An educational supplier that sells online to schools, clubs and parents wants a wooden solar lunar rover kit. Children from about eight years old build it in a lesson, carry it outside and watch it drive off in the sun. It has to look like a moon rover, with four wheels and a raised camera head, and the pupils should be able to see how the power gets from the motor to the wheels.

It runs on sunlight alone, with no battery to buy or dispose of. Driving straight ahead is enough. Lessons are short and the tools simple, so the build needs no wet glue and no soldering, and a teacher must be able to take a wrongly built rover apart. Kits go out in flat mailers. Bulky or fragile contents come back as returns, and so do kits in which similar pieces are easily confused.

This is a cheap product, bought thirty at a time.

| Need | Target or limit |
|---|---|
| Volume | 20,000 kits a year |
| Built size, length x width x height | at most 140 x 160 x 135 mm |
| Built mass | at most 110 g |
| Electrical supply in full sun | 3 V, 0.6 W |
| Speed on a level floor | starts unaided; never above 1 m/s |
| Clearance under the rover | at least 4 mm, for mat edges and grit |
| A hand pressing evenly on the solar surface | 20 N without damage |
| Hardest push in any building step | 120 N, with the heel of the hand |
| Thickest loose piece in the mailer | 30 mm |
| Air | dry weather, up to 80 % humidity |
| Toy safety | EN 71-1, from 8 years, with an adult present |

---

I start with the forces, because they are tiny in use and much larger in a child's hands. At the 110 g limit the rover weighs 1.08 N. If steel axles run in plain wooden holes with a friction of 0.3, the bearings cost 1.08 N x 0.3 x 1 mm = 0.3 mN·m. Rolling on a hard floor at 2 % costs 1.08 x 0.02 x 17 mm = 0.4 mN·m with a 34 mm wheel. So about 0.7 mN·m at the driven axle keeps it moving, and ball bearings would be wasted money. The 20 N hand sizes the structure.

**Two panels and a head on one small deck**

For 0.6 W I buy two 60 x 60 mm epoxy panels, each 3 V and 100 mA, and wire them in parallel. One 120 x 60 panel is the alternative. Laid lengthwise with a 33.5 mm head ahead of it, it comes to 153.5 mm, over the 140 allowed. Laid crosswise in the same place, it roofs over the terminal where the pupils push in the leads. Two panels on a V-shaped bracket leave a 25 mm gap along the middle, and fingers and eyes get in there.

The panels span 2 x 42.5 + 60 = 145 mm. The deck is 110 x 60 mm, with its top 26.5 mm above the floor and the axles 60 mm apart. Two 71 mm posts at the front carry the head. Its top is at 120 mm and its front stands 12 mm ahead of the deck, so the rover is 122 mm long.

**A gear between the can and the floor**

The motor is a 300-size solar type, 24.4 mm across, with a 2 mm shaft. I count on 1,800 rpm, 0.3 mN·m running and 1.2 stalled. Put straight on the axle, it would ask for 30 rev/s x 107 mm = 3.2 m/s, and its running torque wouldn't cover the 0.7 mN·m. A rubber band would slow it down but can slip. A spur pair shows the pupils a ratio they can count.

The motor lies crosswise above the front axle, and that bounds the gear from both sides. With module 0.5 and a 10-tooth pinion, a 40-tooth gear gives centres near 12.7 mm, while can and axle already touch at 12.2 + 1 = 13.2. A 60-tooth gear has a tip radius of 15.5 mm and leaves 1.5 mm above the floor. I take 48 teeth. The tip radius is 12.5 mm, the clearance 4.5 mm and the ratio 4.8. The axle then gets 0.3 x 4.8 x 0.9 = 1.3 mN·m running and about 5 stalled, and 1,800 rpm gives 0.67 m/s.

Both gears are acetal. Nylon would swell in damp air and eat into the backlash. The pair is drawn at 14.8 mm centres. Weight takes up 0.1 of that in the bearings, and the clamp beds the motor a little further. The 0.22 mm of backlash is gone 0.22 / (2 tan 20°) = 0.3 mm below 14.7, so 14.4 is the lower limit. Deep roots still leave 0.05 mm there. The upper limit is about 14.9.

Left open, the mesh could pinch a finger when a hand rolls the rover. So a clear PP moulding, 1.2 mm thick, stands over it on the deck. It is open below for the gear and open toward the motor, where the gap to the can is 4.5 mm, too narrow for a finger. Two 2.2 x 6 screws hold it from below, and their points end inside its bosses.

**Holding a round motor with flat wood**

I could screw the motor's face to an upright plate, but that adds a plate, some very small screws and another tab joint in the gear centres. Instead the can sinks into a window in the deck and rests on the window's two end edges, as in a V-block. The window is 2 x √(12.2² − 4.86²) = 22.4 mm long. A plywood strip presses on the can from above. Its front is tabbed into the posts, its rear is drawn down by a screw in the bracket, and only the rear edge of its own window touches the can. A 1 mm notch under the strip gives the screw its travel. The pupil tightens until the motor is firm.

**Sixteen wooden pieces that need no glue**

All the wood is 2.5 mm plywood, laser-cut. Dies would cut faster, but sheet thickness varies from batch to batch, and a laser's slots can be reset to each one. Tabs are 0.1 mm longer than their 10 mm slots and grip at the ends. Where a joint must not pull out, at the bracket's foot, the strip and the panel pads, a 2.2 x 6 screw cuts its thread in a slit in the tab. A head roof of 21 mm would differ from the 20 mm face by only 1 mm, with the same tabs, so both are 20 mm and the same piece.

Now the hand. The panels' centres lie 9 mm behind the bracket, so 20 N puts 20 x 39/60 = 13 N on the rear axle. In the deck that gives 13 x 30 = 390 N·mm across the bracket's slots, where 40 mm of width is left: 390 / 41.7 mm³ = 9 MPa, which is low for plywood. Each rear wheel carries 6.5 N, at worst 17.5 mm outside its support, so the 2 mm axle sees 6.5 x 17.5 / 0.785 = 145 MPa. Drawn low-carbon steel takes that.

**Running gear that finds its own depth**

At 80,000 wheels a year a mould pays, so wheels and collars are PP mouldings. The wheels press on to knurls, and each hub has a blind bore that stops the axle. The axles are headed from wire with a flange that stops the gear. Front and rear are the same piece. The rear one has a gear seat it doesn't use, and nobody can mix them up. A loose collar beside each wheel leaves 0.5 mm of float per side. The pinion is 10 mm long against the gear's 2, so float never costs tooth contact.

**Leads and building order**

Two leads from each panel and two from the motor pass through one cable tie to a two-pole push terminal, held on the rear deck by an M2 screw and lock nut. There is no switch, since shade stops the rover. The panels give little over 0.2 A even when shorted, so there is no fuse. If it runs backwards, the motor's leads are swapped.

Bracket and terminal go on the deck first. The gear, supports, collars and wheels go on the axles at the bench, and each set plugs in from below. The motor, with its pinion, drops into its window. Strip and posts come down over it together and the screw is tightened. The gear cover goes on next, with its two screws from below. Then follow the head, the pads, the foam tape and the panels. To reach the motor later, the leads that cross the strip are eased aside, its screw comes out and the mast lifts off with the strip. The gear cover is unscrewed too, since it lies over the pinion.

**Against the brief**

- Volume: not shown. The laser's hours for 16 x 20,000 = 320,000 pieces a year have to be worked out. Cost: not costed; prices at that volume are needed before release.
- Size: met, 122 x 145 x 120 mm.
- Mass: met on an estimate of 95 g.
- Supply: met on the panels' rating, 3 V x 0.2 A = 0.6 W.
- Speed: 0.67 m/s at 1,800 rpm, to be tested, since lightly loaded panels give more than 3 V. At 2,700 rpm it reaches the 1 m/s limit, and would need a slower motor. Starting unaided: about 5 mN·m against 0.7, to be tested in real sun.
- Clearance: met, 4.5 mm under the gear.
- 20 N hand: to be tested. Deck and axle carry it by calculation, but the screwed and tabbed joints are unproven. Each pad's joint also takes 10 N x 9 mm = 90 N·mm, and the pull on its screw has to be worked out.
- Hardest push: to be tested. I estimate up to 97 N, for the pinion.
- Thickest piece: met, the 24.4 mm motor. Whether the panels survive the post isn't shown; a packed kit has to be drop-tested.
- Lesson and tools: a screwdriver, a spanner for the lock nut and cutters for the tie. The build has still to be timed with a class.
- No wet glue or soldering: met, provided motor and panels are bought with leads attached, which their order descriptions must still say.
- Taking apart: to be tested. Screws and dry tabs undo, but wheels and gears are pressed on, and the taped panels cover the pads' screws. If these don't come off by hand unharmed, the kit needs a puller and spare tape.
- Similar pieces: met. The head's roof and face, the one pair close enough to confuse, are the same 20 mm piece.
- Humidity: acetal suits the gears; the wood's tabs and windows are to be tested.
- EN 71-1: to be tested. The stalled motor pushes with only 1.2 / 2.5 = 0.5 N at the teeth, but a hand rolling the rover can pinch harder. The clear cover keeps fingers out of the mesh and the gears in view. Under the deck the axle gear stays bare, and its slot there is 4 mm wide, too narrow for a finger.

Some weak spots stay open. The gear centres can't be adjusted: a deck window cut 0.1 mm long lowers the motor by 0.12 mm, so window and can need tolerances that keep the centres between 14.4 and 14.9 mm. The clamp screw also pulls the posts upward, and only their tight tabs resist, so overtightening lifts the mast; the posts need screwed tabs, or the screw an earlier stop. The head meets a wall first, and a push down on it tips the rover forward. With the sun ahead, the head can shade the innermost cell strips, and in a series string that costs current. The loss must be measured, and the head made narrower if the rover stalls. With no differential, it only runs straight. The axle gear can be pressed on back to front, and its rim then misses the deck's slot, so the instructions show it going on hub first, up to the axle's flange.

design.py (build123d, millimetres) builds the pieces and their assembly, and ends with product, the parts list, where each made piece names the folder of its shop programs. Its other words: bodies: what moves as one, the first standing still; joins: how the copies of a body hold; joints: a tree, each at 0 in the pose drawn; couples: gears, screws, belts and cables; rolls: how it runs on the floor; cables: drawn only; order: each copy with the way it comes from, and how far; show: about six seconds of the product at work; along: threaded on before the wire is fixed; in_place: wound, tied or threaded where it sits; yearly: how many are made in a year; spec: the ratings, loads, sizes and flows of such a product; drives: what moves each axis. Part 1 of 2:

FILE: design.py
"""Wooden solar lunar rover kit. x forward, y to the left, z up."""
from math import acos, cos, degrees, hypot, pi, radians, sin, sqrt, tan

from build123d import *


# Plywood and its tab joints
PLY = 2.5  # thin craft sheet; set to each batch as measured, and slots and supports follow it
TAB = 10  # length of every slot
TAB_GRIP = 0.1  # a tab is this much longer than its slot
TAB_LEAD = 0.3  # lead-in at a tab's corners
SLIT_W, SLIT_DEPTH = 1.6, 6.5  # a screw cuts its thread in this slit of a tab; the depth counts from under its head
SCREWED_TAB = PLY - 0.3  # ends inside its slot, so that the screw's head clamps the plate

# Running gear
WHEEL_R, WHEEL_W = 17, 14
AXLE_X, AXLE_Z = 30, WHEEL_R
SHAFT_D = 2  # axles and motor shaft: the 2 mm standard of hobby gears and wheels
AXLE_L, AXLE_CHAMFER = 85, 0.3
BEARING_D = 2.2
END_FLOAT = 0.5  # each way
COLLAR_D, COLLAR_L, COLLAR_BORE = 4.5, 5, 2.3  # a spacer that slips over the knurl
DRAFT, ROOT_FILLET = 1, 0.4  # of the mouldings

# Press fits for a hand: each bore slides over its shaft, grips on a short length only, and is pushed home against a stop
PRESS, BORE_LEAD = 0.05, 0.3  # interference on the diameter, and lead-in
KNURL_RISE = 0.1  # on the diameter; the straight knurls are drawn plain at their crests
WHEEL_GRIP, GEAR_GRIP, PINION_GRIP = 3, 2, 2  # lengths
WHEEL_KNURL_D = SHAFT_D + KNURL_RISE
GEAR_SEAT_D = 2.1  # upset on the axle, so that the gear's bore clears a wheel's knurl
GEAR_KNURL_D, KNURL_RUN_OUT = GEAR_SEAT_D + KNURL_RISE, 0.5
GEAR_STOP_D, GEAR_STOP_L = 4, 0.8  # a flange upset on the axle
WHEEL_BORE, GEAR_BORE, PINION_BORE = WHEEL_KNURL_D - PRESS, GEAR_KNURL_D - PRESS, SHAFT_D - PRESS
PINION_GUIDE_D, PINION_STOP_D, PINION_STOP_L = 2.05, 1.2, 1  # the motor's shaft ends on a pierced web in the bore

# Deck and axle supports
DECK_L, DECK_W, DECK_R, DECK_TOP = 110, 60, 4, 26.5
SUPPORT_SPAN = 51  # over their outer faces
SUPPORT_Y = (SUPPORT_SPAN - PLY) / 2
SUPPORT_W, SUPPORT_R = 24, 5.5  # rounded foot
SUPPORT_DROP = DECK_TOP - PLY - AXLE_Z
COLLAR_Y = SUPPORT_SPAN / 2 + END_FLOAT
WHEEL_Y = COLLAR_Y + COLLAR_L
GEAR_SLOT = (28, 4)

# Spur stage: module 0.5, 20 degrees, 4.8 to 1. The pinion's teeth are shifted out and both roots are deep,
# so that the pair runs at centres from 14.4 (no backlash) to 14.9. Both gears are acetal, which doesn't swell in damp air.
MODULE, PRESSURE_ANGLE = 0.5, 20
PINION_TEETH, GEAR_TEETH = 10, 48
PINION_SHIFT = 0.4  # in modules
TOOTH_DEPTH = 2.7 * MODULE
ROOT_ROUND = 0.15  # height of the round at the bottom of a gap
UNDERCUT = 0.06  # of the pinion's flanks under the base circle, where the gear's tips pass
BACKLASH = 0.22  # all taken off the gear, which has the stouter teeth
PINION_L, PINION_Y = 10, -10
PINION_DRAFTED = 2  # this length of its teeth has draft, at the motor's end and clear of the gear
GEAR_W, GEAR_Y = 2, -13.5
GEAR_WEB, GEAR_RIM_R, GEAR_HUB_D, GEAR_HUB_L = 1.5, 9.5, 5, 5
GEAR_FACE_Y = GEAR_Y - GEAR_W / 2
GEAR_STOP_Y = GEAR_FACE_Y + GEAR_HUB_L
GEAR_KNURL_Y = GEAR_STOP_Y - KNURL_RUN_OUT - GEAR_GRIP
RATIO = GEAR_TEETH / PINION_TEETH
MESH_ALLOWANCE = 0.1  # the rover's weight takes up the bearings' play and the clamp beds the motor, both toward the axle
CENTRES = MODULE * ((PINION_TEETH + GEAR_TEETH) / 2 + PINION_SHIFT) + MESH_ALLOWANCE
MOTOR_LEAN = 14  # the motor lies this many degrees behind the upright through the front axle
MOTOR_X = AXLE_X - CENTRES * sin(radians(MOTOR_LEAN))
MOTOR_Z = AXLE_Z + CENTRES * cos(radians(MOTOR_LEAN))

# Gear cover: a clear cap over the mesh, as long inside as the gear's slot. Its open edge, at COVER_Y, stands clear of the mast
# and too near the motor's can for a finger. Screws come up through the deck into its bosses.
COVER_Y, COVER_W, COVER_H, COVER_WALL = -10.5, 11.7, 10.2, 1.2
COVER_BOSS_D, COVER_BORE_D, COVER_BORE_L = 4.4, 1.7, 4.5
COVER_SCREWS = [(AXLE_X - 12.7, -19.7), (AXLE_X + 12.7, -19.7)]

# Solar motor of the 300 size
MOTOR_D, MOTOR_L, MOTOR_SHAFT_OUT = 24.4, 12.3, 10.5
MOTOR_BOSS_D, MOTOR_BOSS_H, MOTOR_HOLE_D, MOTOR_HOLE_R = 7.4, 0.7, 1.7, 8
MOTOR_HOLES, MOTOR_HOLE_TURN, MOTOR_EDGE_R = 6, 27, 1
BUSH_D, BUSH_L = 5, 1.6
CAN_WALL, END_CAP_T = 0.5, 1.2
MAGNET_T, STACK_Z, STACK_L, ROTOR_D = 2, -6, 3.5, 18.8
COMMUTATOR_D, LUG_R, LUG_OUT = 3.2, 8, 2
POLES, POLE_ARM_W, POLE_SHOE_T, POLE_GAP, ROTOR_HUB_D = 3, 2.4, 1.2, 2, 5
COIL_FROM, COIL_L, COIL_T = 3, 4.4, 1.6
LUG_D, BRUSH_T, BRUSH_W, BUSH_PLAY, ROTOR_FLOAT = 1.2, 0.15, 1, 0.04, 0.1
LUG_ANGLES = (180, 0)  # plus and minus
SHAFT_CHAMFER = 0.2
PINION_ON_SHAFT = MOTOR_L / 2 + MOTOR_SHAFT_OUT + PINION_Y

# Motor clamp: the can lies on the end edges of the deck's window. The strip is a lever, held in the posts at its front;
# its screw is tightened until the rear edge of its window holds the can firm, and can bring that edge down by about 0.5.
MOTOR_WINDOW_W = MOTOR_L + 0.3  # clears the longest can
NIB_L, NIB_GAP = 2.5, MOTOR_L - TAB_GRIP  # nibs in the corners of the deck's window crush on the can's ends and centre it
MOTOR_PINCH = 0.05  # the strip's edge beds this far into the can's outline
WINDOW_RELIEF = 0.5  # the front edge of the strip's window stands clear, so a large can doesn't lift the mast
TAKE_UP, TAKE_UP_PLAY = 1, 0.2  # a notch in the bracket leaves the screw this travel under the strip

# V bracket, pads and tape
BRACKET_FOOT, BRACKET_WAIST, BRACKET_H = 59, 12.5, 32
ARM_W, ARM_LEAN = 15.5, 33
BRACKET_TAB_Y = 15
ARM_Y = BRACKET_FOOT / 2 + BRACKET_H * tan(radians(ARM_LEAN)) - ARM_W / 2
PAD_SIZE, PAD_Z = (20, 30), DECK_TOP + BRACKET_H
TAPE_SIZE, TAPE_T, TAPE_R, TAPE_HOLE_D = (19, 26), 3, 1, 6  # the hole clears the pad's screw

# Solar panels
PANEL, PANEL_X, PANEL_Y = 60, -9, 42.5
PANEL_Z = PAD_Z + PLY + TAPE_T
PANEL_T, BACKING_T, RESIN_EDGE = 2.5, 1.2, 3.5
CELLS, CELL_SIZE, CELL_PITCH, CELL_T = 6, (52, 5.6), 7.8, 0.2
BUSBAR_W, RIBBON_W, RIBBON_L, RIBBON_T = 1.8, 0.7, 53, 0.05
FINGERS, FINGER_PITCH, FINGER_W = 4, 1.5, 0.15
SOLDER_PAD_D, SOLDER_PAD_T, SOLDER_PAD_Y = 3, 0.3, (16.5, 21.5)  # plus and minus

# Mast and motor strip
MAST_X, POST_W, POST_H, POST_GAP = 47, 16, 71, 15
POST_Y = (POST_GAP + PLY) / 2
STRIP_REAR, STRIP_W, STRIP_Z = -5, POST_GAP + 2 * PLY, DECK_TOP + BRACKET_WAIST

# Head; x and z from the lower rear corner of its sides
HEAD_X, HEAD_L, HEAD_H, HEAD_INSIDE = 33.5, 33.5, 24, 40
HEAD_SLOPE, HEAD_R, HEAD_MARGIN = (10, 14), 1, 1.5
HEAD_Z = DECK_TOP + POST_H - HEAD_MARGIN
FLOOR_L = HEAD_L - HEAD_MARGIN - PLY
FACE_H = HEAD_H - HEAD_MARGIN - PLY
ROOF_L = FACE_H  # roof and face are the same piece

# Wheel; z from its open side
LUGS, LUG_W, RIBS, RIB_W, BLOCK_W = 20, 2.6, 100, 0.6, 2.7
BLOCK_BAND, WHEEL_PARTING, TREAD_STEP = 4, 6.7, 0.3
CARCASS_R, SHOULDER_Z, SIDEWALL_R, SIDEWALL_Z, WHEEL_WALL = 16.2, 8.5, 12, 13.3, 1.1
LUG_TOP = 12
RIM_R, WINDOW_IN, WINDOW_OUT, SPOKES, SPOKE_W, WINDOW_FILLET = 11.7, 5, 10.1, 6, 1.9, 0.8
DIMPLE_D, DIMPLE_R, CAP_HEX, CAP_D, CAP_PIP_D, DIMPLE_DEPTH = 1.5, 3.5, 3.4, 2.2, 1, 0.5
HUB_D, HUB_MOUTH_D, HUB_MOUTH_L = 4.8, 2.5, 5.5
HUB_BORE_L = AXLE_L / 2 - WHEEL_Y
WHEEL_TURNS = (38, 0, 20, 0)

# Push terminal, CH-2 type
TERMINAL_X, POLE_Y, POLE_SIZE = -30, 5.4, (20, 6.8, 7.3)
MOUTH_W, MOUTH_Z = 4.8, (1.5, 6.5)
WEB_L, WEB_H, WEB_SEAT = 6.5, 7, 4.8
POLE_EDGE_R = 0.4
BUTTON_L, BUTTON_W, BUTTON_T, BUTTON_TOP, BUTTON_DIP = 17.5, 6.4, 1.3, 12.8, 2
BUTTON_CORNER_R, BUTTON_EDGE_R = 2.8, 0.5
STEM_SIZE = (14.5, 4.8)
STEM_SLOT, STEM_SLOT_PITCH = (1.4, 0.7), 6.6  # two in each side of a button's stem, beside its latch
CONTACT_L, CONTACT_W, CONTACT_T, CLAMP_Z = 19, 4.4, 0.3, 5.7

# Leads and cable tie
PANEL_LEAD_D, MOTOR_LEAD_D = 1.4, 1
TIE_BORE, TIE_T, TIE_W, TIE_HEAD, TIE_TAIL = 4, 0.9, 2.5, (3.5, 4.2, 4.2), 2.5
TIE_SEATS, TIE_SEAT_R = 5, 1.3  # the leads lie side by side round the motor's red one
TIE_PLANE = Plane((-10.5, 5, DECK_TOP + 12), x_dir=(-1, 1, 0), z_dir=(-2, -2, -1.6))

# Screws
TAPPING_D, TAPPING_L, TAPPING_POINT, TAPPING_PITCH = 2.2, 6, 1.8, 0.8
TAPPING_HEAD, TAPPING_COLLAR = (3.6, 1.6), (5, 0.5)
BOLT_D, BOLT_L, BOLT_HOLE_D, BOLT_HEAD = 2, 10, 2.4, (4, 1.6)
NUT_AF, NUT_H, NUT_HEX_H = 4, 2.2, 1.6  # with a nylon insert


def tab(x, y, toward, height=PLY):
    """A tab standing on an edge at x, y; toward is its direction in degrees from +y."""
    with BuildSketch(mode=Mode.PRIVATE) as shape:
        Rectangle(TAB + TAB_GRIP, height, align=(Align.CENTER, Align.MIN))
        chamfer(shape.vertices().group_by(Axis.Y)[-1], TAB_LEAD)
    return Location((x, y), toward) * shape.sketch


def motor_chord(z):
    """Length of a window whose edges, at height z, bear on the motor's can."""
    return 2 * sqrt((MOTOR_D / 2) ** 2 - (z - MOTOR_Z) ** 2)


def polar(radius, angle):
    return radius * cos(radians(angle)), radius * sin(radians(angle))


def make_deck():
    with BuildPart() as deck:
        with BuildSketch():
            RectangleRounded(DECK_L, DECK_W, DECK_R)
            with GridLocations(2 * AXLE_X, 2 * SUPPORT_Y, 2, 2):
                Rectangle(TAB, PLY, mode=Mode.SUBTRACT)
            with Locations((MAST_X, POST_Y), (MAST_X, -POST_Y)):
                Rectangle(TAB, PLY, mode=Mode.SUBTRACT)
            with Locations((0, BRACKET_TAB_Y), (0, -BRACKET_TAB_Y)):
                Rectangle(PLY, TAB, mode=Mode.SUBTRACT)
            with Locations((AXLE_X, GEAR_Y)):
                Rectangle(*GEAR_SLOT, mode=Mode.SUBTRACT)
            with Locations(*COVER_SCREWS):
                Circle(BOLT_HOLE_D / 2, mode=Mode.SUBTRACT)
            with Locations((MOTOR_X, 0)):
                Rectangle(motor_chord(DECK_TOP), NIB_GAP, mode=Mode.SUBTRACT)
                Rectangle(motor_chord(DECK_TOP) - 2 * NIB_L, MOTOR_WINDOW_W, mode=Mode.SUBTRACT)
            with Locations((TERMINAL_X, 0)):
                Circle(BOLT_HOLE_D / 2, mode=Mode.SUBTRACT)
        extrude(amount=PLY)
    return deck.part


def make_axle_support():
    """Origin on the axle."""
    corner = (SUPPORT_W / 2, SUPPORT_DROP)
    touch = polar(SUPPORT_R, degrees(acos(corner[0] / hypot(*corner)) - acos(SUPPORT_R / hypot(*corner))))
    with BuildPart() as support:
        with BuildSketch():
            with BuildLine():
                Polyline(touch, corner, (-corner[0], corner[1]), (-touch[0], touch[1]))
                ThreePointArc((-touch[0], touch[1]), (0, -SUPPORT_R), touch)
            make_face()
            add(tab(0, SUPPORT_DROP, 0))
            Circle(BEARING_D / 2, mode=Mode.SUBTRACT)
        extrude(amount=PLY)
    return support.part


def make_v_bracket():
    """Origin in the middle of the foot."""
    waist = BRACKET_FOOT / 2 + BRACKET_WAIST * tan(radians(ARM_LEAN)) - ARM_W
    half = [(BRACKET_FOOT / 2, 0), (ARM_Y + ARM_W / 2, BRACKET_H), (ARM_Y - ARM_W / 2, BRACKET_H), (waist, BRACKET_WAIST)]
    tabs = [(0, BRACKET_WAIST - TAKE_UP, 0), (BRACKET_TAB_Y, 0, 180), (-BRACKET_TAB_Y, 0, 180)]
    tabs += [(ARM_Y, BRACKET_H, 0), (-ARM_Y, BRACKET_H, 0)]  # screwed like the others
    with BuildPart() as bracket:
        with BuildSketch():
            Polygon(*half, *[(-x, y) for x, y in reversed(half)], align=None)
            with Locations((0, BRACKET_WAIST)):
                Rectangle(STRIP_W + 2 * TAKE_UP_PLAY, 2 * TAKE_UP, mode=Mode.SUBTRACT)
            for x, y, toward in tabs:
                add(tab(x, y, toward, SCREWED_TAB))
                with Locations(Location((x, y), toward) * Pos(0, PLY)):
                    Rectangle(SLIT_W, SLIT_DEPTH, align=(Align.CENTER, Align.MAX), mode=Mode.SUBTRACT)
        extrude(amount=PLY)
    return bracket.part


def make_panel_pad():
    with BuildPart() as pad:
        with BuildSketch():
            Rectangle(*PAD_SIZE)
            Rectangle(PLY, TAB, mode=Mode.SUBTRACT)
        extrude(amount=PLY)
    return pad.part


def make_motor_strip():
    """Origin over the bracket."""
    with BuildPart() as strip:
        with BuildSketch():
            with Locations((STRIP_REAR, 0)):
                Rectangle(MAST_X - POST_W / 2 - STRIP_REAR, STRIP_W, align=(Align.MIN, Align.CENTER))
            with Locations((MAST_X, 0)):
                Rectangle(POST_W, POST_GAP)
            add(tab(MAST_X, POST_GAP / 2, 0))
            add(tab(MAST_X, -POST_GAP / 2, 180))
            Rectangle(PLY, TAB, mode=Mode.SUBTRACT)
            with Locations((MOTOR_X + WINDOW_RELIEF / 2, 0)):
                Rectangle(motor_chord(STRIP_Z + MOTOR_PINCH) + WINDOW_RELIEF, MOTOR_WINDOW_W, mode=Mode.SUBTRACT)
        extrude(amount=PLY)
    return strip.part


def make_mast_post():
    with BuildPart() as post:
        with BuildSketch():
            Rectangle(POST_W, POST_H, align=(Align.CENTER, Align.MIN))
            add(tab(0, POST_H, 0))
            add(tab(0, 0, 180))
            with Locations((0, BRACKET_WAIST + PLY / 2)):
                Rectangle(TAB, PLY, mode=Mode.SUBTRACT)
        extrude(amount=PLY)
    return post.part


def head_plate(length):
    """A plate that spans the head, with a tab for each side."""
    with BuildSketch(mode=Mode.PRIVATE) as plate:
        Rectangle(length, HEAD_INSIDE)
        add(tab(0, HEAD_INSIDE / 2, 0))
        add(tab(0, -HEAD_INSIDE / 2, 180))
    return plate.sketch


def make_head_floor():
    slot_x = MAST_X - HEAD_X - FLOOR_L / 2
    with BuildPart() as floor:
        with BuildSketch():
            add(head_plate(FLOOR_L))
            with Locations((slot_x, POST_Y), (slot_x, -POST_Y)):
                Rectangle(TAB, PLY, mode=Mode.SUBTRACT)
        extrude(amount=PLY)
    return floor.part


def make_head_plate():
    """One piece for the face and the roof."""
    with BuildPart() as plate:
        extrude(head_plate(FACE_H), amount=PLY)
    return plate.part


def make_head_side():
    with BuildPart() as side:
        with BuildSketch() as outline:
            Polygon((0, 0), (HEAD_L, 0), (HEAD_L, HEAD_H), (HEAD_SLOPE[0], HEAD_H), (0, HEAD_H - HEAD_SLOPE[1]), align=None)
            fillet(outline.vertices(), HEAD_R)
            with Locations((FLOOR_L / 2, HEAD_MARGIN + PLY / 2), (HEAD_L - ROOF_L / 2, FACE_H + PLY / 2)):
                Rectangle(TAB, PLY, mode=Mode.SUBTRACT)
            with Locations((FLOOR_L + PLY / 2, FACE_H / 2)):
                Rectangle(PLY, TAB, mode=Mode.SUBTRACT)
        extrude(amount=PLY)
    return side.part


def make_tape():
    with BuildPart() as tape:
        with BuildSketch():
            RectangleRounded(*TAPE_SIZE, TAPE_R)
            Circle(TAPE_HOLE_D / 2, mode=Mode.SUBTRACT)
        extrude(amount=TAPE_T)
    return tape.part


def axle_blank():
    """Half section of the axle as headed, as (radius, z): chamfered ends, the gear's seat and its stop."""
    wire, seat, stop, end = SHAFT_D / 2, GEAR_SEAT_D / 2, GEAR_STOP_D / 2, AXLE_L / 2
    return [(0, -end), (wire - AXLE_CHAMFER, -end), (wire, AXLE_CHAMFER - end), (wire, GEAR_FACE_Y), (seat, GEAR_FACE_Y + BORE_LEAD),
            (seat, GEAR_STOP_Y), (stop, GEAR_STOP_Y), (stop, GEAR_STOP_Y + GEAR_STOP_L), (wire, GEAR_STOP_Y + GEAR_STOP_L),
            (wire, end - AXLE_CHAMFER), (wire - AXLE_CHAMFER, end), (0, end)]


def axle_knurls():
    """Start, length and crest diameter of each knurl."""
    tip = AXLE_L / 2 - AXLE_CHAMFER
    return [(-tip, WHEEL_GRIP, WHEEL_KNURL_D), (GEAR_KNURL_Y, GEAR_GRIP, GEAR_KNURL_D), (tip - WHEEL_GRIP, WHEEL_GRIP, WHEEL_KNURL_D)]


def make_axle():
    """One piece for front and rear; at the rear the gear's seat stays empty."""
    with BuildPart() as axle:
        with BuildSketch(Plane.XZ) as section:
            Polygon(*axle_blank(), align=None)
            fillet(section.vertices().group_by(Axis.X)[-1], AXLE_CHAMFER)
            for start, length, crest in axle_knurls():
                with Locations((0, start)):
                    Rectangle(crest / 2, length, align=(Align.MIN, Align.MIN))
        revolve(axis=Axis.Z)
    return axle.part


def drafted(size, height, angle=DRAFT):
    return size - height * tan(radians(angle))


def round_edges(part, diameter):
    return part.edges().filter_by(GeomType.CIRCLE).filter_by(lambda e: abs(2 * e.radius - diameter) < 1e-4)


def make_collar():
    with BuildPart() as collar:
        Cone(COLLAR_D / 2, drafted(COLLAR_D / 2, COLLAR_L), COLLAR_L, align=(Align.CENTER, Align.CENTER, Align.MIN))
        Hole(COLLAR_BORE / 2)
        chamfer(round_edges(collar, COLLAR_BORE), BORE_LEAD)
    return collar.part


def gear_outline(teeth, shift=0, thinning=0):
    """Involute teeth, the first on +x; each flank is an arc through three points of its involute."""
    pitch_r = MODULE * teeth / 2
    base_r, tip_r = pitch_r * cos(radians(PRESSURE_ANGLE)), pitch_r + MODULE * (1 + shift)
    thickness = MODULE * (pi / 2 + 2 * shift * tan(radians(PRESSURE_ANGLE))) - thinning
    root_r = tip_r - TOOTH_DEPTH
    round_r = root_r + ROOT_ROUND
    start_r = max(base_r, round_r)

    def involute(r):
        return degrees(tan(acos(base_r / r)) - acos(base_r / r))

    def half_tooth(r):
        return degrees(thickness / (2 * pitch_r)) + involute(pitch_r) - (involute(r) if r >= base_r else degrees(UNDERCUT / r))

    step = 360 / teeth
    with BuildSketch(mode=Mode.PRIVATE) as outline:
        with BuildLine():
            for at in (step * k for k in range(teeth)):
                for side in (-1, 1):
                    flank = [polar(r, at + side * half_tooth(r)) for r in (start_r, (start_r + tip_r) / 2, tip_r)]
                    ThreePointArc(*flank)
                    if round_r < start_r:
                        Line(polar(round_r, at + side * half_tooth(round_r)), flank[0])
                ThreePointArc(*[polar(tip_r, at + side * half_tooth(tip_r)) for side in (-1, 0, 1)])
                ThreePointArc(polar(round_r, at + half_tooth(round_r)), polar(root_r, at + step / 2), polar(round_r, at + step - half_tooth(round_r)))
        make_face()
    return outline.sketch


def make_pinion():
    """z = 0 is the end toward the motor."""
    grip_from, web_top = PINION_ON_SHAFT - SHAFT_CHAMFER - PINION_GRIP, PINION_ON_SHAFT + PINION_STOP_L
    guide, bore, stop = PINION_GUIDE_D / 2, PINION_BORE / 2, PINION_STOP_D / 2
    mouth = drafted(guide, -grip_from, DRAFT / 2)
    with BuildPart() as pinion:
        with BuildSketch(Plane.XY.offset(PINION_DRAFTED)) as teeth:
            add(gear_outline(PINION_TEETH, shift=PINION_SHIFT))
        extrude(amount=PINION_L - PINION_DRAFTED)
        extrude(teeth.sketch, amount=-PINION_DRAFTED, taper=DRAFT)
        # lead-in, guide, grip, the web that stops the shaft, and the cored outer end
        with BuildSketch(Plane.XZ):
            Polygon((0, 0), (mouth + BORE_LEAD, 0), (mouth, BORE_LEAD), (guide, grip_from - BORE_LEAD), (bore, grip_from), (bore, PINION_ON_SHAFT),
                    (stop, PINION_ON_SHAFT), (stop, web_top), (drafted(bore, PINION_L - web_top), web_top), (bore, PINION_L), (0, PINION_L), align=None)
        revolve(axis=Axis.Z, mode=Mode.SUBTRACT)
    return pinion.part


def make_axle_gear():
    with BuildPart() as gear:
        extrude(gear_outline(GEAR_TEETH, thinning=BACKLASH), amount=GEAR_W, dir=(0, 0, 1))
        with BuildSketch(Plane.XY.offset(GEAR_WEB)):
            Circle(GEAR_RIM_R)
        extrude(amount=GEAR_W, mode=Mode.SUBTRACT)
        Cone(GEAR_HUB_D / 2, drafted(GEAR_HUB_D / 2, GEAR_HUB_L), GEAR_HUB_L, align=(Align.CENTER, Align.CENTER, Align.MIN))
        fillet(gear.edges().filter_by(GeomType.CIRCLE).filter_by_position(Axis.Z, GEAR_WEB - 0.01, GEAR_WEB + 0.01), ROOT_FILLET)
        Hole(GEAR_BORE / 2)
        chamfer(round_edges(gear, GEAR_BORE), BORE_LEAD)
    return gear.part


def make_gear_cover():
    """Open below and toward the motor; origin on the deck, in the middle of the open edge."""
    inside_l, inside_w, inside_h = GEAR_SLOT[0], COVER_W - COVER_WALL, COVER_H - COVER_WALL
    upright = (Align.CENTER, Align.CENTER, Align.MIN)
    with BuildPart() as cover:
        with BuildSketch():
            Rectangle(inside_l + 2 * COVER_WALL, COVER_W, align=(Align.CENTER, Align.MAX))
        extrude(amount=COVER_H, taper=DRAFT)
        with BuildSketch():
            with Locations((0, -inside_w)):
                Rectangle(inside_l, COVER_W, align=(Align.CENTER, Align.MIN))
        extrude(amount=inside_h, taper=DRAFT, mode=Mode.SUBTRACT)
        with Locations(*[(x - AXLE_X, y - COVER_Y) for x, y in COVER_SCREWS]):
            Cone(drafted(COVER_BOSS_D / 2, inside_h), COVER_BOSS_D / 2, inside_h, align=upright)
            Cylinder(COVER_BORE_D / 2, COVER_BORE_L, align=upright, mode=Mode.SUBTRACT)
    return cover.part


def carcass_section(inset):
    """Half section of the wheel's cup, inset from its outside."""
    wall, top = CARCASS_R - inset, SIDEWALL_Z - inset
    mouth = drafted(wall, -WHEEL_PARTING if inset else WHEEL_PARTING)
    shoulder = (drafted(wall, SHOULDER_Z - WHEEL_PARTING), SHOULDER_Z)
    with BuildSketch(Plane.XZ, mode=Mode.PRIVATE) as section:
        with BuildLine():
            side = Polyline((SIDEWALL_R - inset / 4, top), (0, top), (0, 0), (mouth, 0), (wall, WHEEL_PARTING), shoulder)
            TangentArc(shoulder, side @ 0, tangent=side % 1)
        make_face()
    return section.sketch


def tread_block(section, width, far_z):
    """One block of the tread on +x: a ring of this section, cut to a width that narrows away from the parting."""
    narrow = drafted(width / 2, abs(far_z - WHEEL_PARTING))
    with BuildPart(mode=Mode.PRIVATE) as block:
        with BuildSketch(Plane.XZ):
            Polygon(*section, align=None)
        revolve(axis=Axis.Z)
        with BuildSketch(Plane.YZ) as flanks:
            Polygon((-width / 2, WHEEL_PARTING), (width / 2, WHEEL_PARTING), (narrow, far_z), (-narrow, far_z), align=None)
        extrude(flanks.sketch, amount=2 * WHEEL_R, dir=(1, 0, 0), mode=Mode.INTERSECT)
    return block.part


def make_wheel():
    rib_root, lug_r = WHEEL_R - TREAD_STEP, drafted(WHEEL_R, LUG_TOP - WHEEL_PARTING)
    lug = tread_block([(SIDEWALL_R - 1, WHEEL_PARTING), (WHEEL_R, WHEEL_PARTING), (lug_r, LUG_TOP - 0.5), (lug_r - 0.5, LUG_TOP),
                       (SIDEWALL_R, SIDEWALL_Z - 0.1), (SIDEWALL_R - 1, SIDEWALL_Z - 0.1)], LUG_W, WHEEL_W)
    block = tread_block([(SIDEWALL_R, 0), (drafted(rib_root, WHEEL_PARTING), 0), (drafted(rib_root, WHEEL_PARTING - BLOCK_BAND), BLOCK_BAND),
                         (SIDEWALL_R, BLOCK_BAND)], BLOCK_W, 0)
    with BuildSketch(mode=Mode.PRIVATE) as window:
        Circle(WINDOW_OUT)
        apex = SPOKE_W / 2 / sin(pi / SPOKES)
        spread = tan(pi / SPOKES)
        Polygon((WINDOW_IN, -(WINDOW_IN - apex) * spread), (RIM_R, -(RIM_R - apex) * spread), (RIM_R, (RIM_R - apex) * spread),
                (WINDOW_IN, (WINDOW_IN - apex) * spread), align=None, mode=Mode.INTERSECT)
        fillet(window.vertices(), WINDOW_FILLET)
    underside = SIDEWALL_Z - WHEEL_WALL
    with BuildPart() as wheel:
        # carcass, rim and the three bands of the tread
        revolve(carcass_section(0), axis=Axis.Z)
        with BuildSketch(Plane.XY.offset(SIDEWALL_Z)):
            Circle(RIM_R)
        extrude(amount=WHEEL_W - SIDEWALL_Z)
        with BuildSketch(Plane.XY.offset(BLOCK_BAND)):
            Circle(WHEEL_R)
            with PolarLocations(rib_root, RIBS, start_angle=180 / RIBS):
                Rectangle(1, 2 * pi * WHEEL_R / RIBS - RIB_W, align=(Align.MIN, Align.CENTER), mode=Mode.SUBTRACT)
        extrude(amount=WHEEL_PARTING - BLOCK_BAND)
        with PolarLocations(0, LUGS):
            add(lug)
        with PolarLocations(0, LUGS, start_angle=180 / LUGS):
            add(block)
        revolve(carcass_section(WHEEL_WALL), axis=Axis.Z, mode=Mode.SUBTRACT)
        # hub, with a stepped bore that the axle bottoms in
        with BuildSketch(Plane.XZ):
            Polygon((HUB_MOUTH_D / 2, 0), (drafted(HUB_D / 2, underside), 0), (HUB_D / 2, underside), (0, underside), (0, HUB_BORE_L),
                    (WHEEL_BORE / 2, HUB_BORE_L), (WHEEL_BORE / 2, HUB_MOUTH_L), (drafted(HUB_MOUTH_D / 2, HUB_MOUTH_L), HUB_MOUTH_L - BORE_LEAD), align=None)
        revolve(axis=Axis.Z)
        fillet(round_edges(wheel, HUB_D), ROOT_FILLET)
        # windows between the spokes
        with BuildSketch(Plane.XY.offset(underside)):
            with PolarLocations(0, SPOKES):
                add(window.sketch)
        extrude(amount=WHEEL_W - underside, mode=Mode.SUBTRACT)
        # mock wheel bolts and centre cap
        with BuildSketch(Plane.XY.offset(WHEEL_W)):
            RegularPolygon(CAP_HEX / 2, SPOKES, major_radius=False, rotation=180 / SPOKES)
            Circle(CAP_D / 2, mode=Mode.SUBTRACT)
            Circle(CAP_PIP_D / 2)
            with PolarLocations(DIMPLE_R, SPOKES):
                Circle(DIMPLE_D / 2)
        extrude(amount=-DIMPLE_DEPTH, mode=Mode.SUBTRACT)
    return wheel.part


# The bought motor: its face is z = 0 and its shaft points to +z.
def make_motor_can():
    with BuildPart() as can:
        with BuildSketch():
            Circle(MOTOR_D / 2)
        extrude(amount=-MOTOR_L)
        fillet(can.edges().group_by(Axis.Z)[-1], MOTOR_EDGE_R)
        offset(amount=-CAN_WALL, openings=can.faces().sort_by(Axis.Z)[0])
        with BuildSketch():
            Circle(MOTOR_BOSS_D / 2)
        extrude(amount=MOTOR_BOSS_H)
        fillet(can.edges().group_by(Axis.Z)[-1], CAN_WALL)
        Hole(BUSH_D / 2)
        with PolarLocations(MOTOR_HOLE_R, MOTOR_HOLES, start_angle=MOTOR_HOLE_TURN):
            Hole(MOTOR_HOLE_D / 2)
    return can.part


def make_motor_bush():
    with BuildPart() as bush:
        with BuildSketch():
            Circle(BUSH_D / 2)
            Circle((SHAFT_D + BUSH_PLAY) / 2, mode=Mode.SUBTRACT)
        extrude(amount=BUSH_L)
    return bush.part


def make_motor_magnet():
    with BuildPart() as magnet:
        with BuildSketch(Plane.XY.offset(STACK_Z - 1)):
            Circle(MOTOR_D / 2 - CAN_WALL)
            Circle(MOTOR_D / 2 - CAN_WALL - MAGNET_T, mode=Mode.SUBTRACT)
        extrude(amount=STACK_L + 2)
    return magnet.part


def make_motor_end_cap():
    with BuildPart() as cap:
        with BuildSketch(Plane.XY.offset(-MOTOR_L)):
            Circle(MOTOR_D / 2 - CAN_WALL)
            Circle(BUSH_D / 2, mode=Mode.SUBTRACT)
            with Locations(*[polar(LUG_R, a) for a in LUG_ANGLES]):
                Circle(LUG_D / 2, mode=Mode.SUBTRACT)
        extrude(amount=END_CAP_T)
    return cap.part


def make_motor_brush():  # a solder pin on +x with a leaf that lies on the commutator
    slant = 90 - degrees(acos((COMMUTATOR_D + BRUSH_T) / 2 / LUG_R))
    with BuildPart() as brush:
        with BuildSketch(Plane.XY.offset(-MOTOR_L - LUG_OUT)):
            with Locations((LUG_R, 0)):
                Circle(LUG_D / 2)
        extrude(amount=LUG_OUT + END_CAP_T + 2 * BRUSH_W)
        with BuildSketch(Plane.XY.offset(-MOTOR_L + END_CAP_T + BRUSH_W)):
            with Locations((LUG_R, 0)):
                Rectangle(LUG_R + 1, BRUSH_T, rotation=180 - slant, align=(Align.MIN, Align.CENTER))
        extrude(amount=BRUSH_W)
    return brush.part


def make_motor_rotor():  # shaft, three-pole stack and thrust sleeve
    with BuildPart() as rotor:
        with BuildSketch(Plane.XY.offset(STACK_Z)):
            Circle(ROTOR_D / 2)
            Circle(ROTOR_D / 2 - POLE_SHOE_T, mode=Mode.SUBTRACT)
            with PolarLocations(ROTOR_D / 2, POLES, start_angle=180 / POLES):
                Rectangle(3 * POLE_SHOE_T, POLE_GAP, mode=Mode.SUBTRACT)
            with PolarLocations(0, POLES):
                Rectangle((ROTOR_D - POLE_SHOE_T) / 2, POLE_ARM_W, align=(Align.MIN, Align.CENTER))
            Circle(ROTOR_HUB_D / 2)
        extrude(amount=STACK_L)
        with BuildSketch(Plane.XY.offset(STACK_Z)):
            Circle(COMMUTATOR_D / 2)
        extrude(amount=MOTOR_BOSS_H - BUSH_L - ROTOR_FLOAT - STACK_Z)
        with BuildSketch(Plane.XY.offset(-MOTOR_L)):
            Circle(SHAFT_D / 2)
        extrude(amount=MOTOR_L + MOTOR_SHAFT_OUT)
        chamfer(rotor.edges().group_by(Axis.Z)[-1], SHAFT_CHAMFER)
    return rotor.part


def make_motor_coil():
    with BuildPart() as coil:
        with BuildSketch(Plane.YZ.offset(COIL_FROM)):
            with Locations((0, STACK_Z + STACK_L / 2)):
                RectangleRounded(POLE_ARM_W + 2 * COIL_T, STACK_L + 2 * COIL_T, COIL_T)
                Rectangle(POLE_ARM_W, STACK_L, mode=Mode.SUBTRACT)
        extrude(amount=COIL_L)
    return coil.part


def make_motor_commutator():
    with BuildPart() as commutator:
        with BuildSketch(Plane.XY.offset(-MOTOR_L + BUSH_L + ROTOR_FLOAT)):
            Circle(COMMUTATOR_D / 2)
            Circle(SHAFT_D / 2, mode=Mode.SUBTRACT)
            with PolarLocations(COMMUTATOR_D / 2, POLES):
                Rectangle(0.5, 0.25, mode=Mode.SUBTRACT)
        extrude(amount=MOTOR_L + STACK_Z - BUSH_L - ROTOR_FLOAT)
    return commutator.part


# The bought solar panel: its underside is z = 0, and its solder pads lie toward +y.
def make_panel_body():  # backing board and resin as one, with the cells at its surface
    with BuildPart() as body:
        with BuildSketch():
            Rectangle(PANEL, PANEL)
        extrude(amount=PANEL_T)
        for plane in (Plane.XZ, Plane.YZ):
            with BuildSketch(plane.offset(-PANEL)):
                with BuildLine():
                    crown = Line((RESIN_EDGE - PANEL / 2, PANEL_T), (PANEL / 2 - RESIN_EDGE, PANEL_T))
                    board = Polyline((-PANEL / 2, BACKING_T), (-PANEL / 2, 0), (PANEL / 2, 0), (PANEL / 2, BACKING_T))
                    TangentArc(crown @ 0, board @ 0, tangent=(-1, 0))
                    TangentArc(crown @ 1, board @ 1, tangent=(1, 0))
                make_face()
            extrude(amount=2 * PANEL, dir=plane.z_dir, mode=Mode.INTERSECT)
        with BuildSketch(Plane.XY.offset(PANEL_T)):
            with GridLocations(0, CELL_PITCH, 1, CELLS):
                Rectangle(*CELL_SIZE)
        extrude(amount=-CELL_T, mode=Mode.SUBTRACT)
    return body.part


def make_solder_pad():
    with BuildPart() as pad:
        with BuildSketch():
            Circle(SOLDER_PAD_D / 2)
        extrude(amount=-SOLDER_PAD_T)
    return pad.part


def make_panel_cell():
    with BuildPart() as cell:
        with BuildSketch(Plane.XY.offset(PANEL_T)):
            Rectangle(*CELL_SIZE)
        extrude(amount=-CELL_T)
    return cell.part


def make_panel_ribbon():
    """The ribbon that strings the cells, with each cell's busbar and fingers."""
    with BuildPart() as ribbon:
        with BuildSketch(Plane.XY.offset(PANEL_T)):
            Rectangle(RIBBON_W, RIBBON_L)
            with GridLocations(0, CELL_PITCH, 1, CELLS):
                Rectangle(BUSBAR_W, CELL_SIZE[1])
                with GridLocations(0, FINGER_PITCH, 1, FINGERS):
                    Rectangle(CELL_SIZE[0] - 1, FINGER_W)
        extrude(amount=RIBBON_T)
    return ribbon.part


# The bought push terminal: it stands on z = 0.
def make_terminal_housing():
    upright = (Align.CENTER, Align.CENTER, Align.MIN)
    with BuildPart() as housing:
        with GridLocations(0, 2 * POLE_Y, 1, 2):
            Box(*POLE_SIZE, align=upright)
        fillet(housing.edges().filter_by(lambda e: e.center().Z > 0), POLE_EDGE_R)
        Box(WEB_L, 2 * POLE_Y, WEB_H, align=upright)
        with GridLocations(0, 2 * POLE_Y, 1, 2):
            with Locations((0, 0, MOUTH_Z[0])):
                Box(POLE_SIZE[0], MOUTH_W, MOUTH_Z[1] - MOUTH_Z[0], align=upright, mode=Mode.SUBTRACT)
                Box(*STEM_SIZE, POLE_SIZE[2], align=upright, mode=Mode.SUBTRACT)
        with Locations((0, 0, POLE_SIZE[2])):
            CounterBoreHole(BOLT_HOLE_D / 2, BOLT_HEAD[0] / 2 + 0.2, POLE_SIZE[2] - WEB_SEAT)
    return housing.part


def make_terminal_button():
    """A thin saddle for the finger, on a stem with two slots in each side."""
    saddle_r = (BUTTON_L ** 2 / 4 + BUTTON_DIP ** 2) / (2 * BUTTON_DIP)
    saddle_at = Location((0, 0, BUTTON_TOP - BUTTON_DIP + saddle_r), (90, 0, 0))
    with BuildPart() as button:
        with BuildSketch(Plane.XY.offset(CLAMP_Z)):
            RectangleRounded(BUTTON_L, BUTTON_W, BUTTON_CORNER_R)
        extrude(amount=BUTTON_TOP)
        with Locations(saddle_at):
            Cylinder(saddle_r + BUTTON_T, 2 * BUTTON_W, rotation=(0, 0, 90), mode=Mode.INTERSECT)
            Cylinder(saddle_r, 2 * BUTTON_W, rotation=(0, 0, 90), mode=Mode.SUBTRACT)
        fillet(button.faces().sort_by(SortBy.AREA)[-2:].sort_by(Axis.Z)[-1].edges(), BUTTON_EDGE_R)
        with BuildSketch(Plane.XY.offset(CLAMP_Z)):
            Rectangle(*STEM_SIZE)
            with GridLocations(STEM_SLOT_PITCH, STEM_SIZE[1] - STEM_SLOT[1], 2, 2):
                Rectangle(*STEM_SLOT, mode=Mode.SUBTRACT)
        extrude(amount=BUTTON_TOP - CLAMP_Z)
        with Locations(saddle_at):
            Cylinder(saddle_r, 2 * BUTTON_W, rotation=(0, 0, 90), mode=Mode.SUBTRACT)
    return button.part


def make_terminal_contact():  # a spring folded in two rolls, which clamps a lead in each mouth
    roll_d = (CLAMP_Z - MOUTH_Z[0] + CONTACT_T) / 2
    with BuildPart() as contact:
        with BuildSketch(Plane.XZ):
            with Locations((0, MOUTH_Z[0] + roll_d / 2), (0, CLAMP_Z - roll_d / 2)):
                SlotOverall(CONTACT_L, roll_d)
                SlotOverall(CONTACT_L - 2 * CONTACT_T, roll_d - 2 * CONTACT_T, mode=Mode.SUBTRACT)
        extrude(amount=CONTACT_W / 2, both=True)
    return contact.part


def make_cable_tie():
    with BuildPart() as tie:
        with Locations((TIE_BORE / 2, 0)):
            Box(*TIE_HEAD, align=(Align.MIN, Align.CENTER, Align.CENTER))
            fillet(tie.edges(), 0.6)
            Box(TIE_HEAD[0] + TIE_TAIL, TIE_T, TIE_W, align=(Align.MIN, Align.CENTER, Align.CENTER))
        Cylinder(TIE_BORE / 2 + TIE_T, TIE_W)
        Hole(TIE_BORE / 2)
    return tie.part


def pan_head_screw(d, length, head, tip_d, point, collar=None):
    head_d, head_h = head
    with BuildPart() as screw:
        with BuildSketch(Plane.XZ) as section:
            Polygon((0, -length), (tip_d / 2, -length), (d / 2, point - length), (d / 2, 0), (head_d / 2, 0), (head_d / 2, head_h), (0, head_h), align=None)
            fillet(section.vertices().group_by(Axis.Y)[-1].sort_by(Axis.X)[-1], head_h / 2)
            if collar:
                Rectangle(collar[0] / 2, collar[1], align=(Align.MIN, Align.MIN))
        revolve(axis=Axis.Z)
        with BuildSketch(Plane.XY.offset(head_h)):
            with PolarLocations(0, 2, angular_range=180):
                Rectangle(d, d / 4)
        extrude(amount=-d / 2, mode=Mode.SUBTRACT)
    return screw.part


def make_tapping_screw():
    return pan_head_screw(TAPPING_D, TAPPING_L, TAPPING_HEAD, tip_d=0.4, point=TAPPING_POINT, collar=TAPPING_COLLAR)


def make_terminal_screw():
    return pan_head_screw(BOLT_D, BOLT_L, BOLT_HEAD, tip_d=1.6, point=0.2)


def make_terminal_nut():
    with BuildPart() as nut:
        with BuildSketch():
            RegularPolygon(NUT_AF / 2, 6, major_radius=False)
        extrude(amount=NUT_HEX_H)
        Cylinder(NUT_AF / 2 - 0.1, NUT_H, align=(Align.CENTER, Align.CENTER, Align.MIN))
        Hole(BOLT_D / 2)
    return nut.part


def lengthwise(x, y, z):
    """Stands a plate in the rover's length, its thickness centred on y."""
    return Location((x, y + PLY / 2, z), (90, 0, 0))


def outward(x, y, z, side, turn=0):
    """Points a round piece's +z to the left (side 1) or to the right (side -1)."""
    return Location((x, y, z), (-90 * side, 0, turn))

SIDES = (-1, 1)
CORNERS = [(x, side) for x in (AXLE_X, -AXLE_X) for side in SIDES]
MOTOR_AT = outward(MOTOR_X, -MOTOR_L / 2, MOTOR_Z, -1)
PANELS_AT = [Location((PANEL_X, side * PANEL_Y, PANEL_Z), (0, 0, 90 + 90 * side)) for side in SIDES]
POLES_AT = [Location((TERMINAL_X, side * POLE_Y, DECK_TOP)) for side in SIDES]
HEAD_PLATES_AT = [Location((HEAD_X + FLOOR_L, 0, HEAD_Z + FACE_H / 2), (0, 90, 0)),  # face
                  Location((HEAD_X + HEAD_L - ROOF_L / 2, 0, HEAD_Z + FACE_H))]  # roof
CELLS_Y = [(k - (CELLS - 1) / 2) * CELL_PITCH for k in range(CELLS)]

if __name__ == "__main__":
    support, post, pad, head_side, tape = make_axle_support(), make_mast_post(), make_panel_pad(), make_head_side(), make_tape()
    plate = make_head_plate()
    wheel, axle, collar, screw = make_wheel(), make_axle(), make_collar(), make_tapping_screw()
    bush, brush, coil = make_motor_bush(), make_motor_brush(), make_motor_coil()
    panel, solder_pad, cell, ribbon = make_panel_body(), make_solder_pad(), make_panel_cell(), make_panel_ribbon()
    button, contact = make_terminal_button(), make_terminal_contact()
    assembly = Compound(children=[
        Location((0, 0, DECK_TOP - PLY)) * make_deck(),  # Deck-1
        *[lengthwise(x, side * SUPPORT_Y, AXLE_Z) * support for x, side in CORNERS],  # Axle support
        Location((-PLY / 2, 0, DECK_TOP), (90, 90, 0)) * make_v_bracket(),  # V bracket-1
        *[Location((0, side * ARM_Y, PAD_Z)) * pad for side in SIDES],  # Panel pad
        Location((0, 0, STRIP_Z)) * make_motor_strip(),  # Motor strip-1
        *[lengthwise(MAST_X, side * POST_Y, DECK_TOP) * post for side in SIDES],  # Mast post
        Location((HEAD_X + FLOOR_L / 2, 0, HEAD_Z + HEAD_MARGIN)) * make_head_floor(),  # Head floor-1
        *[at * plate for at in HEAD_PLATES_AT],  # Head plate
        *[lengthwise(HEAD_X, side * (HEAD_INSIDE + PLY) / 2, HEAD_Z) * head_side for side in SIDES],  # Head side
        *[outward(x, 0, AXLE_Z, 1) * axle for x in (AXLE_X, -AXLE_X)],  # Axle
        *[outward(x, side * COLLAR_Y, AXLE_Z, side) * collar for x, side in CORNERS],  # Collar
        *[outward(x, side * WHEEL_Y, AXLE_Z, side, turn) * wheel for (x, side), turn in zip(CORNERS, WHEEL_TURNS)],  # Wheel
        outward(AXLE_X, GEAR_FACE_Y, AXLE_Z, 1, -90 - MOTOR_LEAN) * make_axle_gear(),  # Axle gear-1
        outward(MOTOR_X, PINION_Y, MOTOR_Z, -1, MOTOR_LEAN - 90 + 180 / PINION_TEETH) * make_pinion(),  # Pinion-1
        Location((AXLE_X, COVER_Y, DECK_TOP)) * make_gear_cover(),  # Gear cover-1
        MOTOR_AT * make_motor_can(),  # Motor can-1
        MOTOR_AT * make_motor_magnet(),  # Motor magnet-1
        MOTOR_AT * make_motor_end_cap(),  # Motor end cap-1
        *[MOTOR_AT * Pos(0, 0, z) * bush for z in (MOTOR_BOSS_H - BUSH_L, -MOTOR_L)],  # Motor bush
        *[MOTOR_AT * Rot(0, 0, angle) * brush for angle in LUG_ANGLES],  # Motor brush
        MOTOR_AT * make_motor_rotor(),  # Motor rotor-1
        *[MOTOR_AT * Rot(0, 0, 360 * k / POLES) * coil for k in range(POLES)],  # Motor coil
        MOTOR_AT * make_motor_commutator(),  # Motor commutator-1
        *[Location((0, side * ARM_Y, PAD_Z + PLY)) * tape for side in SIDES],  # Tape
        *[at * panel for at in PANELS_AT],  # Panel body
        *[at * Pos(0, y) * solder_pad for at in PANELS_AT for y in SOLDER_PAD_Y],  # Solder pad
        *[at * Pos(0, y) * cell for at in PANELS_AT for y in CELLS_Y],  # Panel cell
        *[at * ribbon for at in PANELS_AT],  # Panel ribbon
        Location((TERMINAL_X, 0, DECK_TOP)) * make_terminal_housing(),  # Terminal housing-1
        *[at * button for at in POLES_AT],  # Terminal button
        *[at * contact for at in POLES_AT],  # Terminal contact
        *[Location((0, side * BRACKET_TAB_Y, DECK_TOP - PLY), (180, 0, 0)) * screw for side in SIDES],  # Bracket screw
        Location((0, 0, STRIP_Z + PLY)) * screw,  # Strip screw-1
        *[Location((0, side * ARM_Y, PAD_Z + PLY)) * screw for side in SIDES],  # Pad screw
        *[Location((x, y, DECK_TOP - PLY), (180, 0, 0)) * screw for x, y in COVER_SCREWS],  # Cover screw
        Location((TERMINAL_X, 0, DECK_TOP + WEB_SEAT)) * make_terminal_screw(),  # Terminal screw-1
        Location((TERMINAL_X, 0, DECK_TOP - PLY), (180, 0, 0)) * make_terminal_nut(),  # Terminal nut-1
        Location(TIE_PLANE) * make_cable_tie(),  # Cable tie-1
    ])


def copies(name, count, first=1):
    return [f"{name}-{k}" for k in range(first, first + count)]


def plywood(folder):
    return {"folder": folder, "material": "plywood", "finish": "plywood"}


def bought(name, material, finish, grams):
    return {"bought": name, "material": material, "finish": finish, "grams": grams}


def lead(d, colour, start, before, seat, after, end):
    """A lead from its solder joint through the cable tie to the terminal. The points before and after the tie, and the end,
    count z from the deck; seat 0 is the middle of the tie, and seats 1 to 5 lie round it."""
    in_tie = polar(TIE_SEAT_R if seat else 0, 360 * seat / TIE_SEATS)
    points = [start, *[Vector(x, y, DECK_TOP + z) for x, y, z in before],
              *[TIE_PLANE.from_local_coords((*in_tie, way * (TIE_W + 1) / 2)) for way in (-1, 1)],
              *[Vector(x, y, DECK_TOP + z) for x, y, z in (*after, end)]]
    legs = [(b - a).normalized() for a, b in zip(points, points[1:])]
    ways = [(a + b).normalized() for a, b in zip([legs[0], *legs], [*legs, legs[-1]])]
    return {"d": d, "finish": f"{colour} plastic", "through": [["chassis", list(p), list(way)] for p, way in zip(points, ways)]}


def panel_lead(side, pole, before, seat, after, in_mouth):
    start = Vector(PANEL_X, side * (PANEL_Y - SOLDER_PAD_Y[pole]), PANEL_Z - SOLDER_PAD_T - PANEL_LEAD_D / 2)
    end = (TERMINAL_X - CONTACT_L / 2, SIDES[pole] * POLE_Y + in_mouth[0], CLAMP_Z + in_mouth[1])
    return lead(PANEL_LEAD_D, COLOURS[pole], start, before, seat, after, end)


def motor_lead(pole, before, seat, after):
    start = (MOTOR_AT * Pos(*polar(LUG_R, LUG_ANGLES[pole]), -MOTOR_L - LUG_OUT)).position
    end = (TERMINAL_X + CONTACT_L / 2, SIDES[pole] * POLE_Y, CLAMP_Z - CONTACT_T)
    return lead(MOTOR_LEAD_D, COLOURS[pole], start, before, seat, after, end)


def axle_ends(right, left):
    """The steps that put a support, a collar and a wheel on each end of an axle."""
    return [{"put": [f"{name}-{k}"], "from": way, "travel": 22} for name in ("Axle support", "Collar", "Wheel") for k, way in ((right, RIGHT), (left, LEFT))]


PLUS, MINUS, COLOURS = 0, 1, ("red", "black")
MOTOR = "solar motor 300 size, 0.5 to 3 V, 30 mA to start, 1800 rpm, knurled 2 mm shaft"
SOLAR_PANEL = "epoxy solar panel 60 x 60, 3 V 100 mA"
TERMINAL = "push terminal CH-2, two poles"
TAPPING_SCREW = {**bought(f"tapping screw {TAPPING_D} x {TAPPING_L}, pan head with collar", "steel", "zinc steel", 0.25),
                 "threads": [{"male": True, "d": TAPPING_D, "pitch": -TAPPING_PITCH, "from": [0, 0, 0], "to": [0, 0, -TAPPING_L]}]}
STATOR = ["Motor can-1", "Motor magnet-1", "Motor end cap-1", *copies("Motor bush", 2), *copies("Motor brush", 2)]
ROTOR = ["Motor rotor-1", *copies("Motor coil", POLES), "Motor commutator-1"]
PANEL_PARTS = [[f"Panel body-{k + 1}", *copies("Solder pad", 2, 2 * k + 1), *copies("Panel cell", CELLS, CELLS * k + 1),
                f"Panel ribbon-{k + 1}"] for k in range(2)]
UP, DOWN, LEFT, RIGHT = [0, 0, 1], [0, 0, -1], [0, 1, 0], [0, -1, 0]

product = {
    "name": "Wooden solar lunar rover kit",
    "yearly": 20000,
    "pieces": {
        "Deck": plywood("deck"),
        "Axle support": plywood("axle_support"),
        "V bracket": plywood("v_bracket"),
        "Panel pad": plywood("panel_pad"),
        "Motor strip": plywood("motor_strip"),
        "Mast post": plywood("mast_post"),
        "Head floor": plywood("head_floor"),
        "Head plate": plywood("head_plate"),
        "Head side": plywood("head_side"),
        "Axle": {"folder": "axle", "material": "cold-heading steel C10C", "finish": "nickel steel"},
        "Collar": {"folder": "collar", "material": "PP", "finish": "black plastic"},
        "Wheel": {"folder": "wheel", "material": "PP", "finish": "black plastic"},
        "Axle gear": {"folder": "axle_gear", "material": "acetal (POM)", "finish": "#f85a14 plastic"},
        "Pinion": {"folder": "pinion", "material": "acetal (POM)", "finish": "#ff6e14 plastic"},
        "Gear cover": {"folder": "gear_cover", "material": "PP", "finish": "clear plastic"},
        "Tape": {"folder": "tape", "material": "foam", "finish": "white foam"},
        "Motor can": bought(MOTOR, "steel DC01", "zinc steel", 5.6),
        "Motor magnet": bought(MOTOR, "ferrite", "dark grey plastic", 3.6),
        "Motor end cap": bought(MOTOR, "PA6", "black plastic", 1.5),
        "Motor bush": bought(MOTOR, "sintered bronze", "bronze", 0.2),
        "Motor brush": bought(MOTOR, "phosphor bronze", "brass", 0.05),
        "Motor rotor": bought(MOTOR, "steel", "steel", 4),
        "Motor coil": bought(MOTOR, "copper", "copper", 1),
        "Motor commutator": bought(MOTOR, "copper", "copper", 0.2),
        "Panel body": bought(SOLAR_PANEL, "FR4 and epoxy", "black plastic", 12),
        "Solder pad": bought(SOLAR_PANEL, "copper", "tin", 0.02),
        "Panel cell": bought(SOLAR_PANEL, "silicon", "#43466e plastic", 0.14),
        "Panel ribbon": bought(SOLAR_PANEL, "copper", "tin", 0.07),
        "Terminal housing": bought(TERMINAL, "PP", "white plastic", 1),
        "Terminal button": bought(TERMINAL, "PP", "white plastic", 0.4),
        "Terminal contact": bought(TERMINAL, "spring steel", "steel", 0.45),
        "Bracket screw": TAPPING_SCREW,
        "Strip screw": TAPPING_SCREW,
        "Pad screw": TAPPING_SCREW,
        "Cover screw": TAPPING_SCREW,
        "Terminal screw": {"bought": f"ISO7045 M{BOLT_D}x{BOLT_L}"},
        "Terminal nut": {"bought": f"ISO10511 M{BOLT_D}"},
        "Cable tie": bought("cable tie 2.5 x 100, trimmed", "PA6", "white plastic", 0.1),
    },
    "bodies": {
        "chassis": ["Deck-1"],
        "front axle": ["Axle-1", "Axle gear-1", *copies("Collar", 2), *copies("Wheel", 2)],
        "rear axle": ["Axle-2", *copies("Collar", 2, 3), *copies("Wheel", 2, 3)],
        "rotor": [*ROTOR, "Pinion-1"],
    },
    "joins": [
        # A tab is tight at its two ends only, and slides in across the sheet's thickness
        *[[piece, "Deck-1", "press"] for piece in (*copies("Axle support", 4), *copies("Mast post", 2), "V bracket-1")],
        *[[piece, "V bracket-1", "press"] for piece in (*copies("Panel pad", 2), "Motor strip-1")],
        *[[plate, post, "press"] for plate in ("Motor strip-1", "Head floor-1") for post in copies("Mast post", 2)],
        *[[plate, side, "press"] for plate in ("Head floor-1", *copies("Head plate", 2)) for side in copies("Head side", 2)],
        *[[f"Wheel-{k + 1}", f"Axle-{k // 2 + 1}", "press"] for k in range(4)],
        ["Axle gear-1", "Axle-1", "press"],
        ["Pinion-1", "Motor rotor-1", "press"],  # on the knurl at the shaft's tip, which is drawn plain at its crests
        ["Motor can-1", "Deck-1", "press"],  # between the window's nibs; the strip's screw then clamps it on its seat
        *[[f"Panel cell-{k + 1}", f"{part}-{k // CELLS + 1}", how] for k in range(2 * CELLS)
          for part, how in (("Panel body", "glue"), ("Panel ribbon", "solder"))],
        # The tape is self-adhesive on both faces
        *[[f"Tape-{k}", f"{face}-{k}", "glue"] for k in (1, 2) for face in ("Panel pad", "Panel body")],
    ],
    "joints": [
        {"name": "front axle", "type": "hinge", "on": "chassis", "moves": "front axle", "at": [AXLE_X, 0, AXLE_Z], "axis": LEFT},
        {"name": "rear axle", "type": "hinge", "on": "chassis", "moves": "rear axle", "at": [-AXLE_X, 0, AXLE_Z], "axis": LEFT},
        {"name": "motor", "type": "hinge", "on": "chassis", "moves": "rotor", "at": [MOTOR_X, 0, MOTOR_Z], "axis": LEFT},
    ],
    "couples": [{"follows": "motor", "drive": "front axle", "ratio": -RATIO, "between": ["Pinion-1", "Axle gear-1"]}],
    # The motor gives 0.3 mN m running and 1.2 stalled, and the spur stage passes on 90%
    "drives": [{"joint": "front axle", "by": ["Motor can-1", "Motor rotor-1"], "rated": 0.0013, "peak": 0.005, "speed": 1800 * 6 / RATIO}],
    "rolls": {"along": [1, 0, 0], "driven_by": "front axle",
              "wheels": [["front axle", "Wheel-1"], ["front axle", "Wheel-2"], ["rear axle", "Wheel-3"], ["rear axle", "Wheel-4"]]},
    # One rail: two panels in parallel, 3 V and 0.2 A in full sun, joined in the push terminal (right pole plus, left pole minus).
    # The motor hangs straight on it by its two leads. There is no driver, switch, sensor or stop button: shade stops the rover.
    # It needs no fuse, as the panels give little over 0.2 A even when shorted. Swapping the motor's leads reverses it.
    # Each lead is drawn as far as the terminal's mouth; its stripped end runs on under the spring
    "cables": [
        panel_lead(1, PLUS, [(-3, 22, 36), (0, 16, 34), (1.5, 12, 27.5), (-3.5, 10, 21)], 3,
                   [(-15, -3.5, 10.5), (-24, -14, 13), (-30, -19, 11), (-38, -17, 8.5), (-42.5, -12, 7), (-42.5, -8.5, 6)], (0.9, -0.2)),
        panel_lead(1, MINUS, [(-6.5, 16, 35), (-5.5, 12, 29), (-6, 9.5, 21)], 4,
                   [(-17.5, -7, 7), (-21, -17, 6), (-28, -21, 5), (-39, -20, 4), (-44, -13, 2.5), (-44.5, -4, 2.5), (-43, 3, 4)], (0.8, -1.1)),
        panel_lead(-1, PLUS, [(0, -21, 33), (7, -12, 27), (9, -4, 22), (8, 5.5, 18.5), (2.5, 10, 17), (-4, 11.5, 16)], 1,
                   [(-13.5, -4, 4), (-10, -14, 2), (-17, -23, 1), (-26, -27, 1), (-35, -26, 1), (-40, -20, 1), (-43, -12.5, 1.5), (-42, -8.5, 3)], (-0.2, -1.7)),
        panel_lead(-1, MINUS, [(-4, -15, 31), (-0.5, -5, 23.5), (-2.5, 7, 19.5)], 2,
                   [(-14.5, -8.5, 4), (-22, -15, 2), (-30, -18, 1), (-39, -15, 3), (-43.5, -6, 5), (-42, 2, 5.5)], (-0.4, -0.1)),
        motor_lead(PLUS, [(17, 12, 5), (12, 16, 7), (7, 19, 11), (5, 24, 19), (0, 24, 24), (-5, 21, 23), (-6, 14.5, 19)], 0,
                   [(-14.5, -3, 7.5)]),
        motor_lead(MINUS, [(32, 13, 5), (22, 16, 8), (13, 20, 11), (8, 23, 15), (6, 25, 22), (1, 24, 27), (-5, 20, 25), (-8, 13, 19)], 5,
                   [(-15.5, 3.5, 7.5)]),
    ],
